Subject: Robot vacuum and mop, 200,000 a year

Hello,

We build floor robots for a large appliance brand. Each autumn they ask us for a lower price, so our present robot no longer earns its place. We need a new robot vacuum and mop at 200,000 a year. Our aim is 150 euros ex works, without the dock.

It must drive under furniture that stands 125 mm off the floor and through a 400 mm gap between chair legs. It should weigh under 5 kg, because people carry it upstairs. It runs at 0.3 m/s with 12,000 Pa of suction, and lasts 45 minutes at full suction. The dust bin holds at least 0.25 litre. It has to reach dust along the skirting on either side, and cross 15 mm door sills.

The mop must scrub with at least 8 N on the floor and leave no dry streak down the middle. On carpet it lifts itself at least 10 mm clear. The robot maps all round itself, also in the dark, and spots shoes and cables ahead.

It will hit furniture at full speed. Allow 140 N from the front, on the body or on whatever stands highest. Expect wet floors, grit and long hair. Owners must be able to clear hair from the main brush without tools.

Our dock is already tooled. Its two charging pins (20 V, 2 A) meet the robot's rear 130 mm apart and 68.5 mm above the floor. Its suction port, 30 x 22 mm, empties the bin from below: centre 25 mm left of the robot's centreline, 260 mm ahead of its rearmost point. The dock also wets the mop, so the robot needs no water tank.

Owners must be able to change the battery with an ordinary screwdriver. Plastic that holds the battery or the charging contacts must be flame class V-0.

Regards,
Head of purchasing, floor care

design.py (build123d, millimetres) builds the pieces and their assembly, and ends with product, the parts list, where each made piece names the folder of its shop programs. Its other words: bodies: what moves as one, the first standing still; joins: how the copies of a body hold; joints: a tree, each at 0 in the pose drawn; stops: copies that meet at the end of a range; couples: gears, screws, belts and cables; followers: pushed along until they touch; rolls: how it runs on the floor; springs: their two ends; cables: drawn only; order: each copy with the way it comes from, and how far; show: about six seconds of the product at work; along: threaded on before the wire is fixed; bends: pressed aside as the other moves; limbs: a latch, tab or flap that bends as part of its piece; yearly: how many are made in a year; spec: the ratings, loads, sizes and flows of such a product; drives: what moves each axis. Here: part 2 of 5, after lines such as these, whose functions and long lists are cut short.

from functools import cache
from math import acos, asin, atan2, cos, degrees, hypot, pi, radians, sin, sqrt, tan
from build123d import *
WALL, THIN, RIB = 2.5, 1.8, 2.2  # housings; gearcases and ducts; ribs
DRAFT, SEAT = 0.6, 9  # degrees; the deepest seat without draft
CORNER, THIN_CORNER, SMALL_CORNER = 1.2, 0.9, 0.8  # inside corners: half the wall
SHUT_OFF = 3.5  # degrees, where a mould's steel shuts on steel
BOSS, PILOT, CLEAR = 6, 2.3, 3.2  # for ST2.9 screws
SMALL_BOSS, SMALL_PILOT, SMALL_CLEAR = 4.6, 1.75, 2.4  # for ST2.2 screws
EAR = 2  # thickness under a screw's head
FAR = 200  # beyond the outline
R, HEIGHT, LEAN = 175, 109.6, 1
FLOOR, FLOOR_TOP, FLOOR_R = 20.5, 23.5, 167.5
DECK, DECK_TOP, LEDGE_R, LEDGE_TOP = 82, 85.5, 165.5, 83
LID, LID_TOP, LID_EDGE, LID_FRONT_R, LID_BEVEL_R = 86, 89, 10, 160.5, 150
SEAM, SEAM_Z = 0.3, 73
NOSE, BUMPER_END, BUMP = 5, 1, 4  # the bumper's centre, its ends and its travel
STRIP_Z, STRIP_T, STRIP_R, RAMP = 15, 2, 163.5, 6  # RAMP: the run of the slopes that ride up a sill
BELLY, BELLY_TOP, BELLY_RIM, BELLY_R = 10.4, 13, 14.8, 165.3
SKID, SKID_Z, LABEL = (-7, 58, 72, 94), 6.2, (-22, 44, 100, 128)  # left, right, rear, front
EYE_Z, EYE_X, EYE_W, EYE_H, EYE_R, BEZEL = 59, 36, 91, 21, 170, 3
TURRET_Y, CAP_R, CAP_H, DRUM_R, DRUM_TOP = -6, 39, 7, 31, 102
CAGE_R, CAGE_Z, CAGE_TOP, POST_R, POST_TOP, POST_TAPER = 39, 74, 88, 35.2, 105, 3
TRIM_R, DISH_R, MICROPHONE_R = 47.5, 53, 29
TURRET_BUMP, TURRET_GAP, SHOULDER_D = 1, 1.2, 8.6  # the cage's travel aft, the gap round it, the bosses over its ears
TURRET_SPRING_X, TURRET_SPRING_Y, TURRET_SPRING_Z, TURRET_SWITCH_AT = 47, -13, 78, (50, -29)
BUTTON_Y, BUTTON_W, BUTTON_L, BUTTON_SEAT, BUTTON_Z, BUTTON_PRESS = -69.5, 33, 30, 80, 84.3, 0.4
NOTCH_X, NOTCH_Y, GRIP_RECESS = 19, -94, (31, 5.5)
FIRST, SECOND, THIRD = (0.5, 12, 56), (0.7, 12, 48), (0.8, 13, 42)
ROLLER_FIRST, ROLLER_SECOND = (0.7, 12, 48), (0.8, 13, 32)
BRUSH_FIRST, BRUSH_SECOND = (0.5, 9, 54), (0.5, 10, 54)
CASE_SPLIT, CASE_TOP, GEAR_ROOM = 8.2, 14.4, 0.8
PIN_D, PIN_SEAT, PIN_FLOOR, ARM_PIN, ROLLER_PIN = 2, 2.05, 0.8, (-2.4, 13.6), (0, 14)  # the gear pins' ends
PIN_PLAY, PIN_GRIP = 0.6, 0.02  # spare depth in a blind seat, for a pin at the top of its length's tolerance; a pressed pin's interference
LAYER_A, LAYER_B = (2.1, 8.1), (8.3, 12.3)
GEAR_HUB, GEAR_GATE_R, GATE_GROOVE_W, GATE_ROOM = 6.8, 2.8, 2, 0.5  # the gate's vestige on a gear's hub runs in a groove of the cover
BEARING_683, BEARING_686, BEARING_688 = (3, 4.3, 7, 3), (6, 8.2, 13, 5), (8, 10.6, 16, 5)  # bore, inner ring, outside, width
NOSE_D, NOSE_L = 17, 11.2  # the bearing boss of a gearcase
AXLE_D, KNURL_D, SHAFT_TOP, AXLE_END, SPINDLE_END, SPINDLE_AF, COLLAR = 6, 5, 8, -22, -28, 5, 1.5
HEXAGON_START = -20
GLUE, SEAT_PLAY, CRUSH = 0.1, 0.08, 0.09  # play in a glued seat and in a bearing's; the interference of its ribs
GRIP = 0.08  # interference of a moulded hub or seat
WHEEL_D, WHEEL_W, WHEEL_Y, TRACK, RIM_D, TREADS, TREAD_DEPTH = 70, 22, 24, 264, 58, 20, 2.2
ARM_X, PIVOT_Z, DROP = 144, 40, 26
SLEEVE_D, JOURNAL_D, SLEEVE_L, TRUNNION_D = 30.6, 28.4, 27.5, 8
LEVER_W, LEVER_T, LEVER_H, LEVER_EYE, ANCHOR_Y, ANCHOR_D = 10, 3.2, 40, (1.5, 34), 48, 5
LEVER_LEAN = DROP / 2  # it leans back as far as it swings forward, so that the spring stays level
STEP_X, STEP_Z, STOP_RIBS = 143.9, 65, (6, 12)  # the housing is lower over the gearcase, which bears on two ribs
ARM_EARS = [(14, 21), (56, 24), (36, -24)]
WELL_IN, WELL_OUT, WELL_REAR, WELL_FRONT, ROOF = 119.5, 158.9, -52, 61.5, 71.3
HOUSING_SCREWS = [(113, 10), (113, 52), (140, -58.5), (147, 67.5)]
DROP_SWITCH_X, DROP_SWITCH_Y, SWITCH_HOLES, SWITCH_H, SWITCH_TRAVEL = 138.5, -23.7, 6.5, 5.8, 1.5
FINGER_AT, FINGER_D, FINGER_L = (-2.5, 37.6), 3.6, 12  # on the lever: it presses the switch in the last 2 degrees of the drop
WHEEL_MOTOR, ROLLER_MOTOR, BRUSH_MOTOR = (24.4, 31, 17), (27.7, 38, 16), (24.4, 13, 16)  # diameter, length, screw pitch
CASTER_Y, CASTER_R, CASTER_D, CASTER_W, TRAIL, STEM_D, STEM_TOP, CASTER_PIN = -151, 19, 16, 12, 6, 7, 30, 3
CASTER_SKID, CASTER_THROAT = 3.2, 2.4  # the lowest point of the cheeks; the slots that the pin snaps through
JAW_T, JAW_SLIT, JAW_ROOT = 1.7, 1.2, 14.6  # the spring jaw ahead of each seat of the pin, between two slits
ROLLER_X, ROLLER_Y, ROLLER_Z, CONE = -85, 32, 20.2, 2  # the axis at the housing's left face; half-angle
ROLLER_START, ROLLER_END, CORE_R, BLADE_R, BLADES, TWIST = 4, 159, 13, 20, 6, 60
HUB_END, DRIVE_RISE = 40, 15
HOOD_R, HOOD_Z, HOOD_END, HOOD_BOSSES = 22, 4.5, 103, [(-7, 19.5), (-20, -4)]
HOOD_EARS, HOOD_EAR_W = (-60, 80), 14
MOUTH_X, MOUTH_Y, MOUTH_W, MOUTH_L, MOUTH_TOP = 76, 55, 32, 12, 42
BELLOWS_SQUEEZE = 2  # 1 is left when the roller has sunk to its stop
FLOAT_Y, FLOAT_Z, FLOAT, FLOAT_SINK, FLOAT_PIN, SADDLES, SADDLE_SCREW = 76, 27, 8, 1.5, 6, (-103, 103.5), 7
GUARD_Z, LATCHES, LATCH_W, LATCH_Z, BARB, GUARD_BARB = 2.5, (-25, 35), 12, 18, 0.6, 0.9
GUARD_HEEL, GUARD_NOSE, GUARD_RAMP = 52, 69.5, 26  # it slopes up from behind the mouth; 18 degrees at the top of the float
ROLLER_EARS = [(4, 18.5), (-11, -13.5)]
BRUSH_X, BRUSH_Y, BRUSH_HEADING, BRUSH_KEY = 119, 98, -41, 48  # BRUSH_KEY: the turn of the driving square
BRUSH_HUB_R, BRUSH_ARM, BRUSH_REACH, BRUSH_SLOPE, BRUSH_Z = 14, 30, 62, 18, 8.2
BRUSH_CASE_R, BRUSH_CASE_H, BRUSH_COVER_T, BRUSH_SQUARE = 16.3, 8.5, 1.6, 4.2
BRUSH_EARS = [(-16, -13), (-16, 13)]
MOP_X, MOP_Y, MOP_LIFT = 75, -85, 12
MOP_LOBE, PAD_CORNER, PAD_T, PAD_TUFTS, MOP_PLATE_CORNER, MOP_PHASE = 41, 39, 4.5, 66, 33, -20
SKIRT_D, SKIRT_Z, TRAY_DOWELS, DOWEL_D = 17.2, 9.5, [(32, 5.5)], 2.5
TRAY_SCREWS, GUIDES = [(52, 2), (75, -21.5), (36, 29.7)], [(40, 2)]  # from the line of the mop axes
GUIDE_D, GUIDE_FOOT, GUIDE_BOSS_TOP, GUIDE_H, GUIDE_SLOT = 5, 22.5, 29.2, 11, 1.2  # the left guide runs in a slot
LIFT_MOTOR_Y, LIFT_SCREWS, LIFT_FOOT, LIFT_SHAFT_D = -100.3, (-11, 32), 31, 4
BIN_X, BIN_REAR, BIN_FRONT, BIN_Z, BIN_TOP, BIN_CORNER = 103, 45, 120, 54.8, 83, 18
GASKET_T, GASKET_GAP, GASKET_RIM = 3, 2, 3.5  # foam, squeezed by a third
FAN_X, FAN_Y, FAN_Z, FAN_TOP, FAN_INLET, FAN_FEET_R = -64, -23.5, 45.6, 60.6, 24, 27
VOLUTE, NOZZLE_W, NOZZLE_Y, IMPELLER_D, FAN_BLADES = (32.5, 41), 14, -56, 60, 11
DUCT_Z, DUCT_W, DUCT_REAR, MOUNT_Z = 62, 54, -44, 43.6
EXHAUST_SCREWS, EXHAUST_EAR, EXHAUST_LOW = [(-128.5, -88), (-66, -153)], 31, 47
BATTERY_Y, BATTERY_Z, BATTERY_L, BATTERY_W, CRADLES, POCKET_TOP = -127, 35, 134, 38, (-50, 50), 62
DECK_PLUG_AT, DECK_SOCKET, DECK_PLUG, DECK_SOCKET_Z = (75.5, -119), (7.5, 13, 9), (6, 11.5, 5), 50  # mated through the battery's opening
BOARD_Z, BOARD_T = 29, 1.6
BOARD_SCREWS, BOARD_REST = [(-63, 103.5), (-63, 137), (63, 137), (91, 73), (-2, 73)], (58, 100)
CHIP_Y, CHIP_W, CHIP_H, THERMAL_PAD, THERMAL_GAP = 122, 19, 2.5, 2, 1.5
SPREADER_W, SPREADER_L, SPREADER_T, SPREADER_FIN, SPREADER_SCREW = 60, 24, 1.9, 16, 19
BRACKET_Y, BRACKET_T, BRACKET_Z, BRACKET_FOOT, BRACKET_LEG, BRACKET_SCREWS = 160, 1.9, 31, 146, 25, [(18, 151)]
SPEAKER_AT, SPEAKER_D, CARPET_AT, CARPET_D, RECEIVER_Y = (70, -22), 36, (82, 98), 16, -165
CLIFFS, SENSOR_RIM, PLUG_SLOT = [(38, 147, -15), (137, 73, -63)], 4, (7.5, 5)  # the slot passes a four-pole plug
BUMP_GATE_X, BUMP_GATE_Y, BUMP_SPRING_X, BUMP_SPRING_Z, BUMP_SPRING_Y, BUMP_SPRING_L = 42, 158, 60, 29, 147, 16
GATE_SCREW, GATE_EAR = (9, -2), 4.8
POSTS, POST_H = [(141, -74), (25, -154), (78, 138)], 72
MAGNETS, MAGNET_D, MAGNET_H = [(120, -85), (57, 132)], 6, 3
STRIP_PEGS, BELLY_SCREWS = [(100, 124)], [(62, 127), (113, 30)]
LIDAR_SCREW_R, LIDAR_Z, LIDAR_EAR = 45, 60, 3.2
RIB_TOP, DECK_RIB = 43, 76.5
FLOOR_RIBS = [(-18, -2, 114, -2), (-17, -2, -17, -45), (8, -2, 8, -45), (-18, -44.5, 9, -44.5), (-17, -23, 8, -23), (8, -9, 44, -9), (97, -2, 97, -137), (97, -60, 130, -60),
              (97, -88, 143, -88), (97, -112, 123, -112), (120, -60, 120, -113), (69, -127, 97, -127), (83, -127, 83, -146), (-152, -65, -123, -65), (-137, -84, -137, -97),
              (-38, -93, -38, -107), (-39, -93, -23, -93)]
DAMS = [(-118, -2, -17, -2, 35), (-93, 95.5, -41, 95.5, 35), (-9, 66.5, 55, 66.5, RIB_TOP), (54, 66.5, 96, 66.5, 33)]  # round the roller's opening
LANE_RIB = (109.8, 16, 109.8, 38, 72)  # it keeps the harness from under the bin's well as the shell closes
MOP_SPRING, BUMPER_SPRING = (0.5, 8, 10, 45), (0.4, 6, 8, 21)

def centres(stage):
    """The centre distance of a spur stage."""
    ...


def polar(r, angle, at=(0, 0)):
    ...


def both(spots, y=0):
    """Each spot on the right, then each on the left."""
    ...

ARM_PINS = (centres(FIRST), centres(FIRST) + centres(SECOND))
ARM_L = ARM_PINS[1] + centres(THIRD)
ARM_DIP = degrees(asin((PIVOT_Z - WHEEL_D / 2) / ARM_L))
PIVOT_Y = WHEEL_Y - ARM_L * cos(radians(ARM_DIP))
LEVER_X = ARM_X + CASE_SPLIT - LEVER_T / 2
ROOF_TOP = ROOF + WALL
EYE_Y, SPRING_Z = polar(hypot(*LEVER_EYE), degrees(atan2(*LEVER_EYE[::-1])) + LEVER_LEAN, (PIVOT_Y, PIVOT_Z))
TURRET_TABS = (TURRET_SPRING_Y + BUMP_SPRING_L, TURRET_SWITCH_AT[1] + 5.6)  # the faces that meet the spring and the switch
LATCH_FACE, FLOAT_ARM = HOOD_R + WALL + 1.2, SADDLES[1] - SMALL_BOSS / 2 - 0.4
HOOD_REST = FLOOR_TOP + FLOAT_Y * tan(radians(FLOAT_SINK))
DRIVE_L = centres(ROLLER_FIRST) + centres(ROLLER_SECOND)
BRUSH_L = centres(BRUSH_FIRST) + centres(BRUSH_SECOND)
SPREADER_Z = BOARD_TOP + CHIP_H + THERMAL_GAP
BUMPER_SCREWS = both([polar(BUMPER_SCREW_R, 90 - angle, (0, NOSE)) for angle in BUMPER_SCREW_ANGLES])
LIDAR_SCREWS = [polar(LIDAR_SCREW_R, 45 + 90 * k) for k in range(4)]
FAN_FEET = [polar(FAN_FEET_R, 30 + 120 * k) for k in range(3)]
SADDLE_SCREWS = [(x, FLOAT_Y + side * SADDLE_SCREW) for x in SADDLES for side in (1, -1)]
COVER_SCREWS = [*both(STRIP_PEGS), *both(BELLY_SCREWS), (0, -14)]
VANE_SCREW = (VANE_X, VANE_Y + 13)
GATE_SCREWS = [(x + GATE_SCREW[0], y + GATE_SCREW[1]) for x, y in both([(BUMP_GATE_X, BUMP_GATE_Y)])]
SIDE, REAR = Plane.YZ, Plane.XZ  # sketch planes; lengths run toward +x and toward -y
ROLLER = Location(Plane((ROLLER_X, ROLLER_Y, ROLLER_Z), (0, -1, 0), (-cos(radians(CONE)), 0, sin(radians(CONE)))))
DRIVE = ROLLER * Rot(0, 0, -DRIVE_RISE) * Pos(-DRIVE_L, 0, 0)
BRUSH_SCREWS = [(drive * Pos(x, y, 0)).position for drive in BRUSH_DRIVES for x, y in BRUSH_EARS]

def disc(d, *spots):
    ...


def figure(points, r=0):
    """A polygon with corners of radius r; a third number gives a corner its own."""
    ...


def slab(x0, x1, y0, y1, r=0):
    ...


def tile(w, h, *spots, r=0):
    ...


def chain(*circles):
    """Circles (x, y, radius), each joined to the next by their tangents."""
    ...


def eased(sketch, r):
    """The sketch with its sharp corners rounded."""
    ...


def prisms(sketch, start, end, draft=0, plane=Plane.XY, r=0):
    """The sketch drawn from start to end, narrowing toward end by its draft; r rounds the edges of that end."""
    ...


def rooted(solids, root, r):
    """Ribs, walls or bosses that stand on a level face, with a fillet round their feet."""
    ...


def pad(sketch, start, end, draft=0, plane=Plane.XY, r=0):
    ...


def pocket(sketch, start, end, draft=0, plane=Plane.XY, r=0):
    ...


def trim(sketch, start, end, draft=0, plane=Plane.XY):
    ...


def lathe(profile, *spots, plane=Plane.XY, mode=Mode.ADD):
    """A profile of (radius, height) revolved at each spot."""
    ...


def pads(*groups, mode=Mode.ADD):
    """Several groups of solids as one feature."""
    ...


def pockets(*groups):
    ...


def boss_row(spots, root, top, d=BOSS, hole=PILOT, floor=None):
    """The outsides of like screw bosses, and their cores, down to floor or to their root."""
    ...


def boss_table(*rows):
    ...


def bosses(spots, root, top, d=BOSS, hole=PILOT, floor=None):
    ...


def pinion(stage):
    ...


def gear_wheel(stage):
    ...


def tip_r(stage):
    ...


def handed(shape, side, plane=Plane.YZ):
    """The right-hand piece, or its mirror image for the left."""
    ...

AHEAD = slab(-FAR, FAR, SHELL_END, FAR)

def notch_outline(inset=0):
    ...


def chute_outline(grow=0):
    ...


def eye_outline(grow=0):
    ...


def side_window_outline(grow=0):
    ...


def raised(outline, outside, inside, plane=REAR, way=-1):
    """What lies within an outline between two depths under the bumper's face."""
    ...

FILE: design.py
def window_room():
    with BuildPart() as part:
        pad(eye_outline(-THIN), -BRACKET_Y, -FAR, DRAFT, REAR)
        trim(disc(2 * (EYE_R - THIN), (0, NOSE)), 0, FAR)
        fillet(part.faces().sort_by(Axis.Y)[-1].edges(), THIN_CORNER)
    return part.part


def make_wall_window():
    with BuildPart() as part:
        add(raised(side_window_outline(), 0, WALL + 0.5, SIDE, 1))
        add(raised(side_window_outline(2), WALL, WALL + 1.2, SIDE, 1))
    return part.part


CLIFF_SPOTS = [Pos(side * x, y) * Rot(0, 0, side * angle) for side in (1, -1) for x, y, angle in CLIFFS]


def cliff_outline(grow=0):
    return Sketch([spot * tile(14 + 2 * grow, 7 + 2 * grow, r=2 + grow).face() for spot in CLIFF_SPOTS])


def sensor_outline(grow):
    return cliff_outline(grow) + disc(CARPET_D + 2 * grow, CARPET_AT)


def belly_outline(grow=0):
    """The bottom cover's plan: ahead of the mops, and round the wheels."""
    reach, x = MOP_LOBE + PAD_CORNER + 1.5 - grow, WELL_IN + grow
    plan = slab(-x, x, -38 - grow, FAR) + slab(-FAR, FAR, WELL_FRONT + 1 - grow, FAR)
    return (plan & disc(2 * (BELLY_R + grow), (0, NOSE))) - disc(2 * reach, *both([(MOP_X, MOP_Y)])) - slab(-FAR, -40, -FAR, -10) - slab(40, FAR, -FAR, -10)


def sill_skid(inset):
    """A wedge ahead of the roller: it lifts the body until a sill passes under the floating guard."""
    left, right, rear, front = SKID
    with BuildPart() as part:
        pad(slab(left + inset, right - inset, rear + inset, front - inset, 4 - inset), BELLY_TOP if inset else BELLY + 1, 0, 6)
        trim(figure([(rear, SKID_Z + inset), (rear + 4, SKID_Z + inset), (front, BELLY + 0.3 + inset), (front, FLOOR), (rear, FLOOR)]), left, right, plane=SIDE)
    return part.part


def make_bottom_cover():
    with BuildPart() as part:
        pad(belly_outline(), BELLY_RIM, BELLY, 1)
        lathe([(BELLY_R - RAMP, BELLY), (BELLY_R + 1, BELLY), (BELLY_R + 1, BELLY + 4)], (0, NOSE), mode=Mode.SUBTRACT)
        pocket((belly_outline(-THIN) & disc(2 * BELLY_R - 9, (0, NOSE))) - slab(-FAR, -30, -FAR, 2) - slab(30, FAR, -FAR, 2), BELLY_RIM, BELLY_TOP)
        pocket(slab(ROLLER_X - 17, HOOD_END + 4.5, 1, 70.5, 3), BELLY, BELLY_RIM)
        pocket(disc(2 * BRUSH_HUB_R + 3, *both([(BRUSH_X, BRUSH_Y)])), BELLY, BELLY_RIM)
        pocket(chute_outline(-0.5), BELLY, BELLY_TOP)
        pocket(tile(20, 10, *[(x, 1) for x in LATCHES], r=2), BELLY, BELLY_RIM)  # finger notches at the guard's latches
        pocket(slab(*LABEL, 2), BELLY, BELLY + 0.3)
        pad(sensor_outline(1.7), BELLY_TOP, BELLY_RIM)
        pocket(sensor_outline(0.3), BELLY_TOP, BELLY_RIM)
        pocket(cliff_outline(-1) + disc(CARPET_D - 3, CARPET_AT), BELLY, BELLY_TOP)
        pad(disc(9.6, *COVER_SCREWS), BELLY_TOP - 1, BELLY_RIM)
        lathe([(0, BELLY), (3.1, BELLY), (3.05, BELLY_RIM - 1.5), (CLEAR / 2, BELLY_RIM - 1.5), (CLEAR / 2, BELLY_RIM), (0, BELLY_RIM)], *COVER_SCREWS, mode=Mode.SUBTRACT)
        pad(tile(40, 14, (0, 147), r=6.5), BELLY, BELLY - 3, 60)  # a skid against tipping forward
        pocket(tile(36, 10, (0, 147), r=4.5), BELLY_TOP, BELLY - 0.8, 45)
        add(sill_skid(0))
        add(sill_skid(WALL), mode=Mode.SUBTRACT)
    return part.part


def make_turret_cage():
    """The ring round the lidar and the three posts of its cap; a knock slides it aft on to a switch."""
    with BuildPart() as part:
        inner = DRUM_R + 1.5
        lathe([(CAGE_R - 2, CAGE_Z), (CAGE_R, CAGE_Z), (CAGE_R - 0.25, CAGE_TOP, 1.2), (inner, CAGE_TOP, 0.6), (inner, CAGE_TOP - 2), (CAGE_R - 2.25, CAGE_TOP - 2)])
        for x, y in LIDAR_SCREWS:
            pad(chain((x * 0.8, y * 0.8, 7.5), (x, y + TURRET_BUMP / 2, 6)) - disc(2 * CAGE_R - 2), CAGE_Z, CAGE_Z + LIDAR_EAR)
        pocket(tile(BOSS + 0.3, BOSS + TURRET_BUMP, *[(x, y + TURRET_BUMP / 2) for x, y in LIDAR_SCREWS], r=BOSS / 2), CAGE_Z, CAGE_Z + LIDAR_EAR)
        for y in TURRET_TABS:
            pad(slab(0, TURRET_SWITCH_AT[0] + 2, y - TURRET_Y, y - TURRET_Y + WALL) - disc(2 * CAGE_R - 2), CAGE_Z, DECK - 1, DRAFT)
        for k in range(3):
            pad(Rot(0, 0, 90 + 120 * k) * tile(5.2, 6.6, (POST_R, 0), r=1.6), CAGE_TOP - 1, POST_TOP, POST_TAPER)
            pad(Rot(0, 0, 90 + 120 * k) * tile(5, 2, (POST_R, 2.3), (POST_R, -2.3)), CAGE_TOP - 1.5, CAGE_Z + 2, DRAFT)  # ribs under its root
    return part.part


def make_turret_cap():
    low = HEIGHT - CAP_H
    with BuildPart() as part:
        lathe([(0, HEIGHT), (CAP_R - 0.2, HEIGHT, 3.5), (CAP_R, low, 1.5), (CAP_R - 2.2, low), (CAP_R - 2.3, HEIGHT - 2, 1), (0, HEIGHT - 2)])
        lathe([(30.6, HEIGHT), (31, HEIGHT - 0.2), (31.4, HEIGHT)], mode=Mode.SUBTRACT)
        for k in range(3):
            pad(Rot(0, 0, 90 + 120 * k) * tile(5.6, 7.6, (POST_R - 0.7, 0), r=1), HEIGHT - 1.5, low, DRAFT)
            pocket(Rot(0, 0, 90 + 120 * k) * tile(3.7, 5.1, (POST_R, 0), r=0.8), low, POST_TOP, POST_TAPER)
            pocket(Rot(0, 0, 90 + 120 * k) * tile(2, 3, (POST_R - 0.5, 0), r=0.6), POST_TOP, HEIGHT - 2.2, DRAFT)
        pocket(disc(1.4, *[polar(MICROPHONE_R, 90 + 120 * k) for k in range(3)]), HEIGHT - 2, HEIGHT)
    return part.part


def make_trim_ring():
    """The bright ring round the turret, with the button's surround."""
    with BuildPart() as part:
        lathe([(CAGE_R + TURRET_GAP, DECK_TOP), (TRIM_R, DECK_TOP), (TRIM_R, DECK_TOP + 1.7), (TRIM_R - 2, DECK_TOP + 2.7, 2), (CAGE_R + TURRET_GAP, DECK_TOP + 2.7, 1)], (0, TURRET_Y))
        pad(notch_outline(SEAM) - disc(2 * TRIM_R - 2, (0, TURRET_Y)), DECK_TOP, DECK_TOP + 1.6)
        pocket(tile(BUTTON_W + 0.6, BUTTON_L + 0.6, (0, BUTTON_Y), r=3.3), DECK_TOP, LID_TOP)
        pocket(tile(*GRIP_RECESS, (0, (NOTCH_Y + BUTTON_Y - BUTTON_L / 2) / 2), r=2), DECK_TOP + 1.6, DECK_TOP + 1.1)
    return part.part


def make_button():
    with BuildPart() as part:
        pad(tile(BUTTON_W, BUTTON_L, r=3), BUTTON_Z, LID_TOP, 1)
        fillet(part.edges().group_by(Axis.Z)[-1], 0.8)
        pocket(tile(BUTTON_W - 3, BUTTON_L - 3, r=1.5), BUTTON_Z, LID_TOP - 1.6, 1)
        bosses([(0, 0)], LID_TOP - 1.6, BUTTON_Z + 0.7, 6, 3.5 + GLUE)
    return part.part


# ================================================================ Chassis


def well_outline(grow=0, side=1, r=0.6):
    points = [(WELL_IN - grow, WELL_REAR - grow), (WELL_OUT + grow, WELL_REAR - grow), (WELL_OUT + grow, 46 + 0.4 * grow), (145 + 0.4 * grow, WELL_FRONT + grow), (WELL_IN - grow, WELL_FRONT + grow)]
    return figure([(side * x, y) for x, y in points], r + grow)


def housing_root(x, y):
    """Where the ear of a housing screw meets the wheel well."""
    return (x - 3, WELL_FRONT) if y > WELL_FRONT else (max(x, WELL_IN), max(y, WELL_REAR))


def arm_saddles(side=1):
    """The seats of a wheel arm's sleeve and trunnion."""
    pockets(prisms(disc(JOURNAL_D + 0.3, (PIVOT_Y, PIVOT_Z)), side * (WELL_IN - 4), side * (WELL_IN + 1), plane=SIDE),
            prisms(disc(TRUNNION_D + 0.3, (PIVOT_Y, PIVOT_Z)), side * (WELL_OUT - 1), side * (WELL_OUT + 4), plane=SIDE))


def rib(x0, y0, x1, y1, top, root=FLOOR_TOP, t=RIB):
    return prisms(Pos(x0, y0) * Rot(0, 0, degrees(atan2(y1 - y0, x1 - x0))) * slab(0, hypot(x1 - x0, y1 - y0), -t / 2, t / 2), root, top, DRAFT)[0]

def make_chassis():
    """The floor that carries every module."""
    with BuildPart() as part:
        lip = R - WALL - 0.15
        lathe([(0, FLOOR), (R - 2, FLOOR), (R, FLOOR_TOP - 0.8), (R, FLOOR_TOP), (lip, FLOOR_TOP), (lip - 0.1, FLOOR_TOP + 1.8), (lip - 1.7, FLOOR_TOP + 1.8), (lip - 1.8, FLOOR_TOP), (0, FLOOR_TOP)])
        pocket(AHEAD, 0, FAR)
        pad(disc(2 * FLOOR_R, (0, NOSE)) & AHEAD, FLOOR, FLOOR_TOP)
        pocket(tile(9.4, 9.4 + BUMP, *[(x, y - BUMP / 2) for x, y in BUMPER_SCREWS], r=4.6), FLOOR, FLOOR_TOP)

        # Wheel wells
        for side in (1, -1):
            pad(well_outline(WALL + 0.2, side), FLOOR_TOP, PIVOT_Z, DRAFT)
            pocket(well_outline(0, side), PIVOT_Z, FLOOR_TOP, DRAFT)
            pocket(well_outline(-0.2, side) - slab(side * 100, side * (ARM_X - 0.7), -FAR, PIVOT_Y + 17), FLOOR, FLOOR_TOP)
            arm_saddles(side)
        roots = [Vector(housing_root(x, y)) + (Vector(x, y) - Vector(housing_root(x, y))).normalized() * 1.4 for x, y in HOUSING_SCREWS]
        add([rib(side * x, y, side * root.X, root.Y, PIVOT_Z, t=4.4) for (x, y), root in zip(HOUSING_SCREWS, roots) for side in (1, -1)])
        bosses(both(HOUSING_SCREWS), FLOOR_TOP, PIVOT_Z)

        # The roller's opening and saddles, and the chute that the dock empties the bin through
        opening = figure([(ROLLER_X - 15.3, 2.6), (HOOD_END + 3, 2.6), (HOOD_END + 3, 65), (-42.5, 65), (-42.5, 94), (ROLLER_X - 15.3, 94)], 2)
        pocket(opening, FLOOR, FLOOR_TOP)
        pads(prisms(tile(SMALL_BOSS, 2 * SADDLE_SCREW, *[(x, FLOAT_Y) for x in SADDLES]), FLOOR_TOP, FLOAT_Z, DRAFT),
             prisms(disc(SMALL_BOSS + 0.4, *SADDLE_SCREWS), FLOOR_TOP, FLOAT_Z, DRAFT),
             prisms(chute_outline(2.1), FLOOR_TOP, BIN_Z - GASKET_GAP, DRAFT),
             prisms(chute_outline(2.1), FLOOR, BELLY_TOP, DRAFT))
        pockets(prisms(disc(SMALL_PILOT, *SADDLE_SCREWS), FLOOR, FLOAT_Z),
                *[prisms(disc(FLOAT_PIN + 0.3, (FLOAT_Y, FLOAT_Z)), x - 3, x + 3, plane=SIDE) for x in SADDLES],
                prisms(chute_outline(0.3), BELLY_TOP, BIN_Z - GASKET_GAP, DRAFT))

        # Shafts, caster, sensors and speaker
        seat, speaker = boss_row([SPEAKER_AT], FLOOR_TOP, FLOOR_TOP + 3, SPEAKER_D + 3.4, SPEAKER_D + 0.2)
        pads(prisms(sensor_outline(THIN), FLOOR, FLOOR - SENSOR_RIM), prisms(disc(STEM_D + 4.2, (0, CASTER_Y)), FLOOR_TOP, STEM_TOP, DRAFT), seat)
        pockets(prisms(sensor_outline(-GRIP / 2), FLOOR, FLOOR - SENSOR_RIM), prisms(disc(STEM_D + 0.3, (0, CASTER_Y)), FLOOR, STEM_TOP, DRAFT), speaker)
        shafts = disc(SKIRT_D + 0.8, *both([(MOP_X, MOP_Y)])) + disc(11, *both([(BRUSH_X, BRUSH_Y)]))
        plugs = Sketch([spot * tile(*PLUG_SLOT, r=0.8).face() for spot in (*CLIFF_SPOTS, Pos(*CARPET_AT))])
        sound = disc(3.4, SPEAKER_AT, *[polar(4.8 * ring, 60 * k / ring, SPEAKER_AT) for ring in (1, 2, 3) for k in range(6 * ring)])
        pockets(*[prisms(holes, FLOOR, FLOOR_TOP) for holes in (shafts, plugs, sound)])

        # Hollow posts for the top shell, screwed from below
        pad(disc(11.4, *both(POSTS)), FLOOR_TOP, POST_H, 1)
        lathe([(0, FLOOR), (3.9, FLOOR), (3.05, POST_H - EAR), (CLEAR / 2, POST_H - EAR), (CLEAR / 2, POST_H), (0, POST_H)], *both(POSTS), mode=Mode.SUBTRACT)

        # Bosses of the modules
        boss_table(boss_row([(p.X, p.Y) for p in BRUSH_SCREWS], FLOOR_TOP, FLOOR_TOP + BRUSH_CASE_H - EAR, floor=FLOOR),
                   boss_row(both(GUIDES, MOP_Y), FLOOR_TOP, GUIDE_BOSS_TOP, 9, GUIDE_D - GRIP, GUIDE_FOOT),
                   boss_row([*[(x, LIFT_MOTOR_Y) for x in LIFT_SCREWS], VANE_SCREW], FLOOR_TOP, LIFT_FOOT, floor=FLOOR_TOP - 1),
                   boss_row(EXHAUST_SCREWS, FLOOR_TOP, EXHAUST_EAR, floor=FLOOR_TOP - 1),
                   boss_row([(FAN_X + x, FAN_Y + y) for x, y in FAN_FEET], FLOOR_TOP, MOUNT_Z, 9.4, 6),
                   boss_row(BOARD_SCREWS, FLOOR_TOP, BOARD_Z, floor=FLOOR),
                   boss_row(both([(SPREADER_SCREW, CHIP_Y)]), FLOOR_TOP, SPREADER_Z),
                   boss_row(both(BRACKET_SCREWS), FLOOR_TOP, BRACKET_Z, floor=FLOOR_TOP - 1),
                   boss_row(GATE_SCREWS, FLOOR_TOP, FLOOR_TOP + GATE_EAR, SMALL_BOSS, SMALL_PILOT, FLOOR_TOP - 1))

        # The board's rest, the pegs of the bumper's gates, and the seats of its springs
        pads(prisms(disc(3, BOARD_REST), FLOOR_TOP, BOARD_Z),
             prisms(disc(2, *[(x - 3.5, y - 4) for x, y in both([(BUMP_GATE_X, BUMP_GATE_Y)])]), FLOOR_TOP, FLOOR_TOP + 3),
             prisms(tile(9, WALL, *both([(BUMP_SPRING_X, BUMP_SPRING_Y - WALL / 2)])), FLOOR_TOP, BUMP_SPRING_Z + 4, DRAFT),
             [rib(x + side * 4.2, BUMP_SPRING_Y - 1.5, x + side * 4.2, BUMP_SPRING_Y + 7, BUMP_SPRING_Z + 3) for x in (BUMP_SPRING_X, -BUMP_SPRING_X) for side in (1, -1)],
             [rib(x, BUMP_SPRING_Y - 1, x, BUMP_SPRING_Y + 7, BUMP_SPRING_Z - BUMPER_SPRING[1] / 2) for x in (BUMP_SPRING_X, -BUMP_SPRING_X)])

        # The battery's pocket, the sill under the fan's nozzle, and stiffening ribs
        x, y = BATTERY_L / 2, BATTERY_W / 2
        end = [(36, y), (36, y + WALL), (x + WALL, y + WALL), (x + WALL, -y - WALL), (36, -y - WALL), (36, -y), (x, -y), (x, y)]
        ends = [prisms(figure([(side * u, BATTERY_Y + v) for u, v in end]), FLOOR_TOP, POCKET_TOP, DRAFT)[0] for side in (1, -1)]
        pads(rooted(ends, FLOOR_TOP, CORNER),
             [rib(u, BATTERY_Y - y - 1, u, BATTERY_Y + y + 1, BATTERY_Z) for u in CRADLES],
             [rib(x + 1.5, DECK_PLUG_AT[1] + v, DECK_PLUG_AT[0] + DECK_SOCKET[0] / 2, DECK_PLUG_AT[1] + v, DECK_SOCKET_Z) for v in (-4, 4)],
             [rib(FAN_X - VOLUTE[1] + 2.2, NOZZLE_Y - 1.1, FAN_X - VOLUTE[1] + NOZZLE_W - 2.2, NOZZLE_Y - 1.1, FAN_Z + 1, t=2)],
             [rib(*line, RIB_TOP) for line in FLOOR_RIBS],
             [*[rib(*line) for line in DAMS], rib(*LANE_RIB), rib(113, -2, 118, -2, PIVOT_Z - 1, t=1.9)])

        # Underside: bosses of the bottom cover, two of them the bumper's guide pegs, and its slide ribs
        pads(prisms(disc(9.4, *both(STRIP_PEGS)), FLOOR, STRIP_Z + STRIP_T + 0.2, DRAFT),
             prisms(disc(BOSS, *COVER_SCREWS), FLOOR, BELLY_RIM),
             prisms(tile(WALL, 12, *both([(163.6, 24)])) + tile(16, WALL, (0, 168)), FLOOR, STRIP_Z + STRIP_T + 0.2, DRAFT))
        pocket(disc(PILOT, *COVER_SCREWS), BELLY_RIM, FLOOR_TOP)
    return part.part


# ================================================================ Gearcases: the motor on the origin, the train along +x


def case_outline(circles, grow):
    return chain(*[(x, 0, r + grow) for x, r in circles])


def ear_outline(circles, ears, d):
    """Ears that reach from the case's wall to each screw."""
    lugs = [chain((x, y * 0.7, d / 2), (x, y, d / 2)) for x, y in ears]
    return lugs[0] + lugs[1:] - case_outline(circles, 0.5)


def crush_ribs(d, at, z0, z1):
    """Eight ribs that grip a bearing, however its moulded seat scatters."""
    land = ((disc(d + 1) - disc(d - CRUSH)) & slab(0, d, -0.7, 0.7)).face()
    pad(Sketch([Pos(*at) * Rot(0, 0, 22.5 + 45 * k) * land for k in range(8)]), z0, z1)


def gearcase(circles, pins, ears, motor, boss, pin_foot, pin_seat=PIN_SEAT):
    """The inboard half: motor seat, gear pins and the boss of the two output bearings."""
    out, (_, _, seat, width) = (circles[-1][0], 0), BEARING_686
    pad(eased(case_outline(circles, THIN) + ear_outline(circles, ears, SMALL_BOSS), SMALL_CORNER), CASE_SPLIT, 0, 1)
    pocket(case_outline(circles, 0), CASE_SPLIT, THIN, 1, r=THIN_CORNER)
    add(rooted(prisms(disc(NOSE_D, out), 0, -NOSE_L, DRAFT), 0, THIN_CORNER))
    r = (seat + SEAT_PLAY) / 2
    lathe([(0, THIN), (r + 0.3, THIN), (r, THIN - 0.3), (r, THIN - width), (5.5, THIN - width), (5.5, width - NOSE_L), (r, width - NOSE_L), (r, 0.3 - NOSE_L), (r + 0.3, -NOSE_L), (0, -NOSE_L)], out, mode=Mode.SUBTRACT)
    crush_ribs(seat, out, THIN - width, THIN - 0.8)
    crush_ribs(seat, out, width - NOSE_L, 0.8 - NOSE_L)
    if pin_foot < 0:
        pad(disc(5, *[(x, 0) for x in pins]), 0, pin_foot - PIN_FLOOR, DRAFT)
    pocket(disc(pin_seat, *[(x, 0) for x in pins]), THIN, pin_foot)
    pocket(disc(boss) + disc(2.7, (0, motor[2] / 2), (0, -motor[2] / 2)), 0, THIN)
    pocket(disc(SMALL_PILOT, *ears), CASE_SPLIT, 1.5)


def gate_grooves(spots, face):
    pocket(disc(2 * GEAR_GATE_R + GATE_GROOVE_W, *spots) - disc(2 * GEAR_GATE_R - GATE_GROOVE_W, *spots), face, face + GATE_ROOM)


def gear_cover(circles, pins, ears, pin_top):
    pad(case_outline(circles, THIN), CASE_SPLIT, CASE_TOP, 1)
    pad(ear_outline(circles, ears, SMALL_BOSS + 0.4), CASE_SPLIT, CASE_SPLIT + THIN)
    pocket(case_outline(circles, 0), CASE_SPLIT, CASE_TOP - THIN, 1, r=THIN_CORNER)
    spots = [(x, 0) for x in pins]
    gate_grooves(spots, CASE_TOP - THIN)
    if pin_top > CASE_TOP - PIN_FLOOR + 0.1:
        pad(disc(4.5, *spots), CASE_TOP, pin_top + PIN_FLOOR)
    pocket(disc(PIN_SEAT, *spots), CASE_SPLIT, pin_top + 0.1)
    pocket(disc(SMALL_CLEAR, *ears), CASE_SPLIT, CASE_TOP)


def cored(stage, hub, z0, z1):
    """Thins a gear wheel to a web between its hub and its rim."""
    pocket(disc(2 * (tip_r(stage) - 2.25 * stage[0] - 1.6)) - disc(hub), z0, z1)


def make_first_gear():
    with BuildPart() as part:
        pad(gear_wheel(FIRST), LAYER_A[0] + 0.3, LAYER_A[0] + 3.3)
        pad(pinion(SECOND), LAYER_A[0] + 3.3, LAYER_B[1])
        pad(disc(5), THIN + 0.1, CASE_TOP - THIN - 0.1)
        pad(disc(GEAR_HUB), LAYER_B[1], CASE_TOP - THIN - 0.1)
        cored(FIRST, 6, LAYER_A[0], LAYER_A[0] + 1.5)
        pocket(disc(PIN_D + 0.2), 0, CASE_TOP)
    return part.part


def make_second_gear():
    with BuildPart() as part:
        pad(gear_wheel(SECOND), *LAYER_B)
        pad(pinion(THIRD), LAYER_A[0], LAYER_B[0])
        pad(disc(5), THIN + 0.1, CASE_TOP - THIN - 0.1)
        pad(disc(GEAR_HUB), LAYER_B[1], CASE_TOP - THIN - 0.1)
        cored(SECOND, GEAR_HUB, LAYER_B[0] + 2.2, LAYER_B[1])
        pocket(disc(PIN_D + 0.2), 0, CASE_TOP)
    return part.part


def output_gear(stage):
    with BuildPart() as part:
        pad(gear_wheel(stage), *LAYER_A)
        pad(disc(8), THIN, LAYER_A[0])
        cored(stage, 10.5, LAYER_A[0], LAYER_A[0] + 1.7)
        cored(stage, 10.5, LAYER_A[1] - 1.7, LAYER_A[1])
        lathe([(0, THIN), (KNURL_D / 2 + 0.3, THIN), ((KNURL_D - GRIP) / 2, THIN + 0.4), ((KNURL_D - GRIP) / 2, LAYER_A[1]), (0, LAYER_A[1])], mode=Mode.SUBTRACT)
    return part.part


def make_axle_gear():
    return output_gear(THIRD)


def make_roller_gear():
    return output_gear(ROLLER_SECOND)


# ================================================================ Wheel modules

ARM_CIRCLES = [(0, 13.3), (ARM_PINS[0], tip_r(FIRST) + GEAR_ROOM + 0.6), (ARM_PINS[1], tip_r(THIRD) + GEAR_ROOM), (ARM_L, tip_r(THIRD) + GEAR_ROOM)]


@cache
def make_arm(side=1):
    """The swing arm: a gearcase that pivots on the sleeve round its motor, with the spring's lever."""
    if side < 0:
        return handed(make_arm(1), side, Plane.XZ)
    with BuildPart() as part:
        gearcase(ARM_CIRCLES, ARM_PINS, ARM_EARS, WHEEL_MOTOR, 8, ARM_PIN[0] - PIN_PLAY, PIN_D - PIN_GRIP)  # the pins are pressed in to their height
        bore, shoulder = WHEEL_MOTOR[0] / 2 + 0.2, WELL_IN + 0.3 - ARM_X
        root = SLEEVE_D / 2 - 0.4
        journal = [(root + shoulder * tan(radians(DRAFT)), shoulder), (JOURNAL_D / 2, shoulder), (JOURNAL_D / 2, -SLEEVE_L)]
        lathe([(bore - 1, 0), (bore - 1, 0.5), (root - 0.5, 0.5), (root, 0), *journal, (bore + 0.29, -SLEEVE_L), (bore, 0, THIN_CORNER)])
        foot = rooted(prisms(disc(2 * root), 0, -THIN, DRAFT), 0, THIN_CORNER)[0] - prisms(disc(2 * root - 1), 0, -THIN)
        add(foot & prisms(case_outline(ARM_CIRCLES, THIN), CASE_SPLIT, -THIN, 1)[0])
        leaning, inner = Rot(0, 0, ARM_DIP + LEVER_LEAN), CASE_SPLIT - LEVER_T
        pad(leaning * figure([(-LEVER_W / 2, 12), (LEVER_W / 2, 12), (LEVER_W / 2, LEVER_H, 3), (-LEVER_W / 2, LEVER_H, 1.5)]) - case_outline(ARM_CIRCLES, 0.5), CASE_SPLIT, inner, DRAFT)
        pocket(leaning * disc(2.5, LEVER_EYE), inner, CASE_SPLIT)
        pad(leaning * disc(FINGER_D, FINGER_AT), inner, inner - FINGER_L, DRAFT)
    return part.part


@cache
def make_arm_cover(side=1):
    if side < 0:
        return handed(make_arm_cover(1), side, Plane.XZ)
    with BuildPart() as part:
        gear_cover(ARM_CIRCLES, ARM_PINS, ARM_EARS, ARM_PIN[1])
        pad(disc(TRUNNION_D), CASE_TOP, CASE_TOP + 3)
        pocket(disc(TRUNNION_D - 3.6), CASE_TOP + 3, CASE_TOP)
    return part.part


def well_room():
    """High over the wheel, and low over the gearcase, where the spring lies on top."""
    with BuildPart() as part:
        pad(well_outline(r=THIN), PIVOT_Z, STEP_Z, DRAFT, r=CORNER)
        pad(slab(WELL_IN, STEP_X + 0.3, WELL_REAR, WELL_FRONT, THIN), PIVOT_Z, ROOF, DRAFT, r=CORNER)
    return part.part


def stop_ribs():
    """They take the robot's weight from the gearcase's back, near the axle."""
    back = ARM_CIRCLES[-1][1] + THIN
    height = lambda y: PIVOT_Z + back / cos(radians(ARM_DIP)) - (y - PIVOT_Y) * tan(radians(ARM_DIP))
    with BuildPart() as part:
        pad(tile(WELL_OUT - ARM_X - 1, WALL, *[((WELL_OUT + ARM_X) / 2 + 1.5, y) for y in STOP_RIBS]), STEP_Z + 1, PIVOT_Z, DRAFT)
        trim(figure([(0, height(0)), (WHEEL_Y, height(WHEEL_Y)), (WHEEL_Y, ROOF), (0, ROOF)]), 0, FAR, plane=SIDE)
    return part.part


@cache
def make_wheel_housing(side=1):
    """Closes the well and the arm's seats; its ribs stop the arm going up, and the end of its slot going down."""
    if side < 0:
        return handed(make_wheel_housing(1), side)
    shoulder = STEP_Z + WALL
    with BuildPart() as part:
        pad(well_outline(WALL), PIVOT_Z, ROOF_TOP, DRAFT)
        pocket(slab(STEP_X + THIN, FAR, -FAR, FAR), ROOF_TOP, shoulder, DRAFT)
        for x, y in HOUSING_SCREWS:
            pad(chain((x, y, 3.5), (*housing_root(x, y), 3.5)), PIVOT_Z, PIVOT_Z + EAR)
        add(well_room(), mode=Mode.SUBTRACT)
        add(stop_ribs())
        pocket(disc(CLEAR, *HOUSING_SCREWS), PIVOT_Z, PIVOT_Z + EAR)
        arm_saddles()
        lean = radians(LEVER_LEAN)
        rear, reach = PIVOT_Y - LEVER_H * sin(lean) - LEVER_W / 2 - 0.3, PIVOT_Y + (STEP_Z - PIVOT_Z) * tan(lean) + LEVER_W / 2 / cos(lean)
        pocket(figure([(rear, STEP_Z), (reach, STEP_Z), (reach + WALL * tan(lean), shoulder), (rear - 0.1, shoulder)]), LEVER_X - LEVER_T / 2 - 0.8, LEVER_X + LEVER_T / 2 + 0.8, plane=SIDE)
        finger = PIVOT_Y + FINGER_AT[0] * cos(lean) - FINGER_AT[1] * sin(lean)
        pocket(slab(LEVER_X - LEVER_T / 2 - FINGER_L - 0.6, LEVER_X, finger - FINGER_D / 2 - 0.6, finger + FINGER_D / 2 + 0.6), ROOF_TOP, STEP_Z, DRAFT)  # the finger's way in
        pad(disc(ANCHOR_D, (LEVER_X, ANCHOR_Y)), shoulder, SPRING_Z + 5.5, DRAFT)  # the deck keeps the spring's hook on this post
        pocket(disc(2, (LEVER_X, ANCHOR_Y)), SPRING_Z + 5.5, shoulder, DRAFT)
        pad(disc(2, *[(DROP_SWITCH_X + way * SWITCH_HOLES / 2, DROP_SWITCH_Y + 1.5) for way in (1, -1)]), ROOF_TOP, ROOF_TOP + 3)
    return part.part


def shaft_end():
    """The gear's end of an axle or spindle, from the bearing seat up."""
    return [(AXLE_D / 2, THIN - 0.4), (KNURL_D / 2, THIN), (KNURL_D / 2, SHAFT_TOP - 0.4), (KNURL_D / 2 - 0.4, SHAFT_TOP), (0, SHAFT_TOP)]


def axle_profile():
    return [(0, AXLE_END), (KNURL_D / 2 - 0.4, AXLE_END), (KNURL_D / 2, AXLE_END + 0.4), (KNURL_D / 2, -NOSE_L), (AXLE_D / 2, 0.4 - NOSE_L), *shaft_end()]


def make_axle():
    """Both ends are knurled, for the gear and the wheel."""
    with BuildPart() as part:
        lathe(axle_profile())
    return part.part


WHEEL_OUT = (TRACK + WHEEL_W) / 2 - ARM_X
WHEEL_IN = WHEEL_OUT - WHEEL_W


def make_wheel_hub():
    with BuildPart() as part:
        web, bore, rim, grip = WHEEL_IN + WALL, (KNURL_D - GRIP) / 2, RIM_D / 2, -NOSE_L - 7.5
        lathe([(bore, grip), (bore + 0.15, grip), (bore + 0.25, WHEEL_IN), (rim - 0.25, WHEEL_IN), (rim, WHEEL_OUT), (rim - 2.3, WHEEL_OUT), (rim - 2.75, web), (11.3, web), (11.1, WHEEL_OUT - 2), (9.5, WHEEL_OUT - 2), (9.3, web),
               (5, web), (4.9, -NOSE_L - 0.5), (4, -NOSE_L - 0.5), (4, -NOSE_L), (bore + 0.3, -NOSE_L), (bore, -NOSE_L - 0.4)])
        add([rib(*polar(10.5, 60 * k + 30), *polar(rim - 1.5, 60 * k + 30), WHEEL_OUT - 6, web) for k in range(6)])
        fillet(part.edges().filter_by(lambda edge: abs(edge.bounding_box().size.Z - (WHEEL_OUT - 6 - web)) < 0.1), CORNER + 0.3)
        fillet(part.edges().filter_by_position(Axis.Z, web - 0.01, web + 0.01), CORNER)
    return part.part


def make_tyre():
    with BuildPart() as part:
        middle = (WHEEL_IN + WHEEL_OUT) / 2
        lathe([(RIM_D / 2 - 0.25, WHEEL_IN), (WHEEL_D / 2 - 1.2, WHEEL_IN), (WHEEL_D / 2 - 0.2, WHEEL_IN + 1), (WHEEL_D / 2, middle), (WHEEL_D / 2 - 0.2, WHEEL_OUT - 1), (WHEEL_D / 2 - 1.2, WHEEL_OUT), (RIM_D / 2, WHEEL_OUT)])
        groove = slab(WHEEL_D / 2 - TREAD_DEPTH, WHEEL_D / 2 + 2, -2, 2).face()
        for face, turn in ((WHEEL_IN, 0.25), (WHEEL_OUT, 0.75)):
            pocket(Sketch([Rot(0, 0, (k + turn) * 360 / TREADS) * groove for k in range(TREADS)]), face, middle, 1)
    return part.part


def caster_keyhole():
    """The seat of the caster's pin, open downward, and the slits that let its front jaw spring aside."""
    z, half, r = CASTER_D / 2, CASTER_THROAT / 2, JAW_SLIT / 2
    seat = disc(CASTER_PIN - GRIP, (-TRAIL, z)) + figure([(-TRAIL + way * w, h) for way in (1, -1) for w, h in ((half, z), (half, z - 1.8), (half + 1.2, 0))[::way]])
    inner = -TRAIL + half + 0.1
    outer = inner + JAW_SLIT + JAW_T
    return seat + chain((inner, z + r, r), (inner, JAW_ROOT, r)) + slab(-TRAIL, outer, 0, 2 * JAW_SLIT) + chain((outer, JAW_SLIT, r), (outer, JAW_ROOT, r))


def make_caster_fork():
    """Its cheeks slope up ahead of the wheel and lift it over a sill; the wheel and its pin pull out for cleaning."""
    with BuildPart() as part:
        top = FLOOR - 0.6
        under = top - WALL
        lathe([(0, under), (CASTER_R - 3.5, under), (CASTER_R - 3.6, under - 2), (CASTER_R - 2.4, under - 2), (CASTER_R, top - 0.8), (CASTER_R + 0.01, top), (7, top), (7, FLOOR), (STEM_D / 2, FLOOR), (STEM_D / 2 - 0.1, STEM_TOP + 0.2), (0, STEM_TOP + 0.2)])
        cheek = figure([(-TRAIL - 9, under + 1), (-TRAIL - 4.5, CASTER_SKID, 1), (-TRAIL + 4.5, CASTER_SKID, 2), (CASTER_R - 3.5, under - 1.5), (CASTER_R - 3.6, under + 1)])
        for side in (1, -1):
            blade = prisms(slab(side * (CASTER_W / 2 + 0.3), side * (CASTER_W / 2 + 3), -FAR, FAR), under + 1, 0, DRAFT)[0]
            add(blade & prisms(cheek, -CASTER_R, CASTER_R, plane=SIDE)[0])
        pocket(caster_keyhole(), -10, 10, plane=SIDE)
        pocket(disc(PILOT), STEM_TOP + 0.2, top - 0.8, DRAFT)
    return part.part


def make_caster_wheel():
    with BuildPart() as part:
        half, r, bore = CASTER_W / 2, CASTER_D / 2, CASTER_PIN / 2 + 0.1
        side = [(bore, half), (3.4, half), (3.5, 1), (5.2, 1), (5.3, half - 0.3), (r - 1, half - 0.3), (r - 0.2, half / 2)]
        lathe([*side, (r, 0), *[(x, -z) for x, z in side[::-1]]])
    return part.part


# ================================================================ Roller module; the roller's axis is local z, its tip toward -z

DRIVE_CIRCLES = [(0, 13), (centres(ROLLER_FIRST), tip_r(ROLLER_FIRST) + GEAR_ROOM), (DRIVE_L, tip_r(ROLLER_SECOND) + GEAR_ROOM)]
HOOD_SCREWS = [((DRIVE.inverse() * ROLLER * Pos(-y, z, 0)).position) for y, z in HOOD_BOSSES]


def hood_arch(grow):
    r = HOOD_R + grow
    with BuildSketch() as sketch:
        with BuildLine():
            Polyline(polar(r, CONE), (r + 0.6, HOOD_Z - ROLLER_Z), (-r - 0.6, HOOD_Z - ROLLER_Z), polar(r, 180 - CONE))
            CenterArc((0, 0), r, CONE, 180 - 2 * CONE)
        make_face()
    return Pos(ROLLER_Y, ROLLER_Z) * sketch.sketch


def hood_body(grow):
    """The arch over the roller, between its leaning end walls."""
    with BuildPart() as part:
        pad(hood_arch(grow), ROLLER_X - 5, HOOD_END + 5, plane=SIDE)
        lean, left, right = 50 * tan(radians(CONE)), ROLLER_X + WALL - grow - ROLLER_Z * tan(radians(CONE)), HOOD_END - WALL + grow
        trim(figure([(left, 0), (right, 0), (right - lean, 50), (left + lean, 50)]), 0, -100, plane=REAR)
    return part.part


def hood_room():
    """The inside of the hood, rounded where the arch meets the end walls."""
    with BuildPart() as part:
        add(hood_body(0))
        ends = part.faces().filter_by(lambda face: abs(face.normal_at().X) > 0.9)
        fillet(ends.edges().filter_by(lambda edge: edge.center().Z > HOOD_Z + 1), CORNER)
    return part.part


def mouth_outline(grow=0):
    return tile(MOUTH_W + 2 * grow, MOUTH_L + 2 * grow, (MOUTH_X, MOUTH_Y), r=3 + grow)


def nose_hole():
    """Its mouth is chamfered for the fillet at the root of the gearcase's nose."""
    mouth = prisms(disc(NOSE_D + 2 * THIN_CORNER + 1), 0.5, -1, 45, Plane(ROLLER))
    return prisms(disc(NOSE_D + 0.5), 0.5, -WALL - 1, CONE + DRAFT, Plane(ROLLER))[0] + mouth


def guard_top(y):
    """The height of the face between the housing and its guard."""
    return HOOD_Z + max(y - GUARD_HEEL, 0) * tan(radians(GUARD_RAMP))


def under_guard(drop=0):
    """What lies under that face, or so much lower, seen from the side."""
    return figure([(-20, -20), (90, -20), (90, guard_top(90) - drop), (GUARD_HEEL, HOOD_Z - drop), (-20, HOOD_Z - drop)])


def ear_taper(x):
    """The sides of an ear lean, for the mould's shut-off."""
    return prisms(tile(HOOD_EAR_W, 40, (x, 0)), HOOD_Z, HOOD_REST + WALL, SHUT_OFF)[0]


def under_float_arm():
    """The room before the post of the trunnion's arm; the post's face leans, for the mould's shut-off."""
    return prisms(slab(FLOAT_ARM - 6, FAR, ROLLER_Y + HOOD_R + 5, FAR), HOOD_Z, FLOAT_Z, SHUT_OFF)[0]


def make_roller_housing():
    with BuildPart() as part:
        add(hood_body(WALL))
        pad(mouth_outline(THIN + 0.4), HOOD_Z, MOUTH_TOP, DRAFT)
        pad(tile(LATCH_W, 2 * LATCH_FACE, *[(x, ROLLER_Y) for x in LATCHES]), HOOD_Z, LATCH_Z, DRAFT)
        pad(tile(THIN, 4, *[(x + way * (LATCH_W + THIN - 1.8) / 2, ROLLER_Y - HOOD_R - WALL - 1) for x in LATCHES for way in (1, -1)]), HOOD_Z, LATCH_Z, DRAFT)  # cheeks that hold the guard sideways
        rest, arm = HOOD_REST, FLOAT_ARM  # two ears land on the chassis when the floor falls away
        ear = figure([(9, HOOD_Z), (6.6, HOOD_Z), (6.3, rest), (0, rest), (0, rest + WALL), (12, rest + WALL), (9, rest - 5)])
        add([prisms(ear, -FAR, FAR, plane=SIDE)[0] & ear_taper(x) for x in HOOD_EARS])
        pad(chain((ROLLER_Y + 18, FLOAT_Z + 2, 5), (FLOAT_Y, FLOAT_Z, FLOAT_PIN / 2)), arm - 3, arm, plane=SIDE)
        pad(disc(FLOAT_PIN, (FLOAT_Y, FLOAT_Z)), arm, arm + 5, plane=SIDE)
        add(prisms(slab(arm - 3.3, arm + 0.3, ROLLER_Y + HOOD_R + 1, FLOAT_Y), HOOD_Z, FLOAT_Z, DRAFT)[0] - under_float_arm())
        add(hood_room(), mode=Mode.SUBTRACT)
        pocket(mouth_outline(0.4), HOOD_Z, MOUTH_TOP, DRAFT)
        pocket(under_guard(), -FAR, FAR, plane=SIDE)
        spots, end = [(-y, z) for y, z in HOOD_BOSSES], Plane(ROLLER)
        pad(disc(SMALL_BOSS + 0.4, *spots), 0, CASE_SPLIT, CONE + DRAFT, end)
        pocket(disc(SMALL_PILOT + 0.15, *spots), CASE_SPLIT, 2.6, CONE, end)
        add(nose_hole(), mode=Mode.SUBTRACT)
    return part.part


def latch_reach(root, catch, barb, ramp):
    """How far a latch's window reaches from its face, for steel that leans back from the barb."""
    return barb + (abs(catch - root) + ramp * barb) * tan(radians(SHUT_OFF))

def latch(at, turn, root, catch, barb=BARB, ramp=0, t=1.3, window=3):
    """A snap arm beside a face, from its root to the barb behind a ledge, over a window for the mould; turn points off the face. With a ramp, a pull lets it go."""
    up, place, width = 1 if catch > root else -1, Pos(*at) * Rot(0, 0, turn), LATCH_W - 2
    tip = catch + up * (2.5 + ramp * barb)
    side = figure([(0.25, root), (0.35 + t, root), (0.1 + t, tip), (0.4, tip), (-barb, catch + up * (0.5 + ramp * barb)), (-barb, catch + up * ramp * barb), (0.1, catch - up * ramp * 0.1)])
    add(place * (prisms(side, -width, width, plane=REAR)[0] & prisms(tile(8, width), root, tip, SHUT_OFF)[0]))
    pocket(place * slab(-latch_reach(root, catch, barb, ramp), 0.25, -width / 2, width / 2), root, root - up * window)


GUARD_LATCHES = [((x, ROLLER_Y + way * LATCH_FACE), way * 90, guard_top(ROLLER_Y + way * LATCH_FACE + 0.25), LATCH_Z, GUARD_BARB, 1) for way in (1, -1) for x in LATCHES]


def make_roller_guard():
    with BuildPart() as part:
        pad(under_guard() - under_guard(HOOD_Z - GUARD_Z), ROLLER_X, HOOD_END + 3, plane=SIDE)
        trim(slab(ROLLER_X + 0.3, HOOD_END + 2, 3.8, GUARD_NOSE, 3), GUARD_Z, BELLY_TOP, DRAFT)
        pocket(slab(ROLLER_X + 2.4, HOOD_END - 4, ROLLER_Y - 15, ROLLER_Y + 18, 3), GUARD_Z, HOOD_Z)
        for arm in GUARD_LATCHES:
            latch(*arm, window=4)
    return part.part


LIP_L, LIP_W, LIP_T = 178, 4, 2


def make_guard_lip():
    with BuildPart() as part:
        pad(tile(LIP_L, LIP_W, r=1), 0, LIP_T)
    return part.part


def make_roller_gearcase():
    with BuildPart() as part:
        gearcase(DRIVE_CIRCLES, [centres(ROLLER_FIRST)], ROLLER_EARS, ROLLER_MOTOR, 10.2, ROLLER_PIN[0])  # the hood closes the pin's seat
    return part.part


def make_roller_gear_cover():
    with BuildPart() as part:
        for p in HOOD_SCREWS:
            pad(chain((DRIVE_L, 0, 4), (p.X, p.Y, 2.6)), CASE_SPLIT, CASE_SPLIT + THIN)
        gear_cover(DRIVE_CIRCLES, [centres(ROLLER_FIRST)], ROLLER_EARS, ROLLER_PIN[1] + PIN_PLAY)
        pocket(disc(SMALL_CLEAR, *[(p.X, p.Y) for p in HOOD_SCREWS]), CASE_SPLIT, CASE_TOP)
        level = Plane(DRIVE.inverse() * SIDE.location)  # the trunnion lies level, the case at the cone's angle
        pad(disc(FLOAT_PIN, (FLOAT_Y, FLOAT_Z)), ROLLER_X - CASE_TOP + 1, SADDLES[0] - 2, plane=level)
        pad(disc(FLOAT_PIN + 3, (FLOAT_Y, FLOAT_Z)), ROLLER_X - CASE_TOP + 1, SADDLES[0] + SMALL_BOSS / 2 + 0.6, plane=level)
        pocket(disc(2.4, (FLOAT_Y, FLOAT_Z)), SADDLES[0] - 2, ROLLER_X - CASE_TOP, plane=level)
    return part.part


def spindle_profile(r):
    """With a round of radius r in place of the hexagon."""
    collar = -NOSE_L - COLLAR
    return [(0, SPINDLE_END), (r - 0.6, SPINDLE_END), (r, SPINDLE_END + 0.6), (r, HEXAGON_START), (AXLE_D / 2, HEXAGON_START), (AXLE_D / 2, collar), (4, collar), (4, -NOSE_L), (AXLE_D / 2, -NOSE_L), *shaft_end()]


def hexagon(across):
    return figure([polar(across / sqrt(3), 60 * k) for k in range(6)])


def make_spindle():
    with BuildPart() as part:
        lathe(spindle_profile(SPINDLE_AF / sqrt(3) + 0.01))
        pocket(disc(10) - hexagon(SPINDLE_AF), SPINDLE_END, HEXAGON_START)
    return part.part


def cone_r(r, along):
    return r - (along - ROLLER_START) * tan(radians(CONE))


def make_roller_core():
    """The hub is glued in against the step in its bore."""
    with BuildPart() as part:
        inner, tip = CORE_R - WALL, ROLLER_END - WALL
        step = cone_r(inner, HUB_END)
        lathe([(inner, -ROLLER_START), (CORE_R, -ROLLER_START), (cone_r(CORE_R, ROLLER_END), -ROLLER_END, 3), (0, -ROLLER_END), (0, -tip), (cone_r(inner, tip), -tip, 1.5), (step - 0.7, -HUB_END), (step, -HUB_END)])
    return part.part


def make_roller_hub():
    """Slides on the spindle's round and hexagon, where a magnet holds it."""
    with BuildPart() as part:
        start, seat = NOSE_L + COLLAR, CORE_R - WALL - GLUE / 2
        lathe([(0, -start), (4.8, -start), (5.1, 2 - HUB_END), (cone_r(seat, HUB_END) - 1.6, 2 - HUB_END), (cone_r(seat, start) - 1.6, -start), (cone_r(seat, start), -start), (cone_r(seat, HUB_END), -HUB_END), (0, -HUB_END)])
        pocket(disc(AXLE_D + 0.4), -start, -start - 2.5, 2)
        pocket(disc(AXLE_D + 0.1), -start, HEXAGON_START - 0.2)
        pocket(hexagon(SPINDLE_AF + 0.26), HEXAGON_START - 0.2, SPINDLE_END, DRAFT)
        pocket(disc(MAGNET_D + GLUE), SPINDLE_END, SPINDLE_END - MAGNET_H)
        pocket(disc(MAGNET_D + 0.8), -HUB_END, SPINDLE_END - MAGNET_H, 1)
    return part.part


def make_roller_blades():
    """A rubber sleeve whose spiral blades carry hair to the free tip."""
    length, sections = ROLLER_END - 4 - ROLLER_START, []
    for k in range(7):
        along = ROLLER_START + length * k / 6
        blades = [Rot(0, 0, 360 * n / BLADES) * slab(0, cone_r(BLADE_R, along), -1, 1) for n in range(BLADES)]
        sections.append(Pos(0, 0, -along) * Rot(0, 0, 15 + TWIST * k / 6) * (disc(2 * cone_r(CORE_R + 2, along)) + blades).wire())
    with BuildPart() as part:
        add(Solid.make_loft(sections))
        lathe([(0, 0), (cone_r(CORE_R, 0), 0), (cone_r(CORE_R, ROLLER_END), -ROLLER_END), (0, -ROLLER_END)], mode=Mode.SUBTRACT)
    return part.part


FELT_D, FELT_T = 26, 1


def make_felt_seal():
    with BuildPart() as part:
        pad(disc(FELT_D) - disc(NOSE_D), 0, FELT_T)
    return part.part


def make_bellows():
    """Stretched over the housing's mouth; its lip presses under the bin."""
    folds = [(MOUTH_TOP - 3, -0.3, 0), (MOUTH_TOP, -0.3, 0), (MOUTH_TOP + 5, 2.2, 0), (MOUTH_TOP + 9, -1, 0.4), (BIN_Z + BELLOWS_SQUEEZE, -0.4, 0.8)]  # height, bulge, lean
    with BuildPart() as part:
        for grow, mode in ((THIN + 1, Mode.ADD), (THIN, Mode.SUBTRACT)):
            add(Solid.make_loft([Pos(0, lean, z) * mouth_outline(grow + out).wire() for z, out, lean in folds], ruled=True), mode=mode)
        add(hood_body(WALL + 0.3), mode=Mode.SUBTRACT)
    return part.part


def make_pivot_cap():
    with BuildPart() as part:
        pad(tile(SMALL_BOSS, 2 * SADDLE_SCREW + SMALL_BOSS, r=2), 0, 1.6)
        pad(disc(FLOAT_PIN + 3.2) & slab(-6, 6, 0, 6), -SMALL_BOSS / 2, SMALL_BOSS / 2, plane=SIDE)
        pocket(disc(FLOAT_PIN + 0.3), -3, 3, plane=SIDE)
        pocket(disc(SMALL_CLEAR, (0, SADDLE_SCREW), (0, -SADDLE_SCREW)), 0, 2)
    return part.part


# ================================================================ Side brushes: z = 0 on the chassis floor

BRUSH_CIRCLES = [(0, BRUSH_CASE_R - 1.6), (BRUSH_L, BRUSH_CASE_R - 1.6)]
BRUSH_PIN = (centres(BRUSH_FIRST), 0)
BRUSH_SHOULDER, BRUSH_STUB = -6.3, -11


def brush_ears():
    lugs = [chain((x * 0.6, y * 0.6, 3.4), (x, y, 3.4)) for x, y in BRUSH_EARS]
    return lugs[0] + lugs[1:]


def make_brush_case():
    with BuildPart() as part:
        pad(case_outline(BRUSH_CIRCLES, 1.6), BRUSH_CASE_H, 0, 1)
        pad(brush_ears(), BRUSH_CASE_H, BRUSH_CASE_H - EAR)
        pocket(case_outline(BRUSH_CIRCLES, 0), BRUSH_CASE_H, 1.5, 1, r=SMALL_CORNER)
        pad(disc(10.6, (BRUSH_L, 0)), 0, BRUSH_SHOULDER + 0.3, DRAFT)
        pocket(disc(8 - GRIP, (BRUSH_L, 0)) + disc(PIN_SEAT, BRUSH_PIN), BRUSH_SHOULDER, 1.5)
        pocket(disc(CLEAR, *BRUSH_EARS), 0, BRUSH_CASE_H)
    return part.part
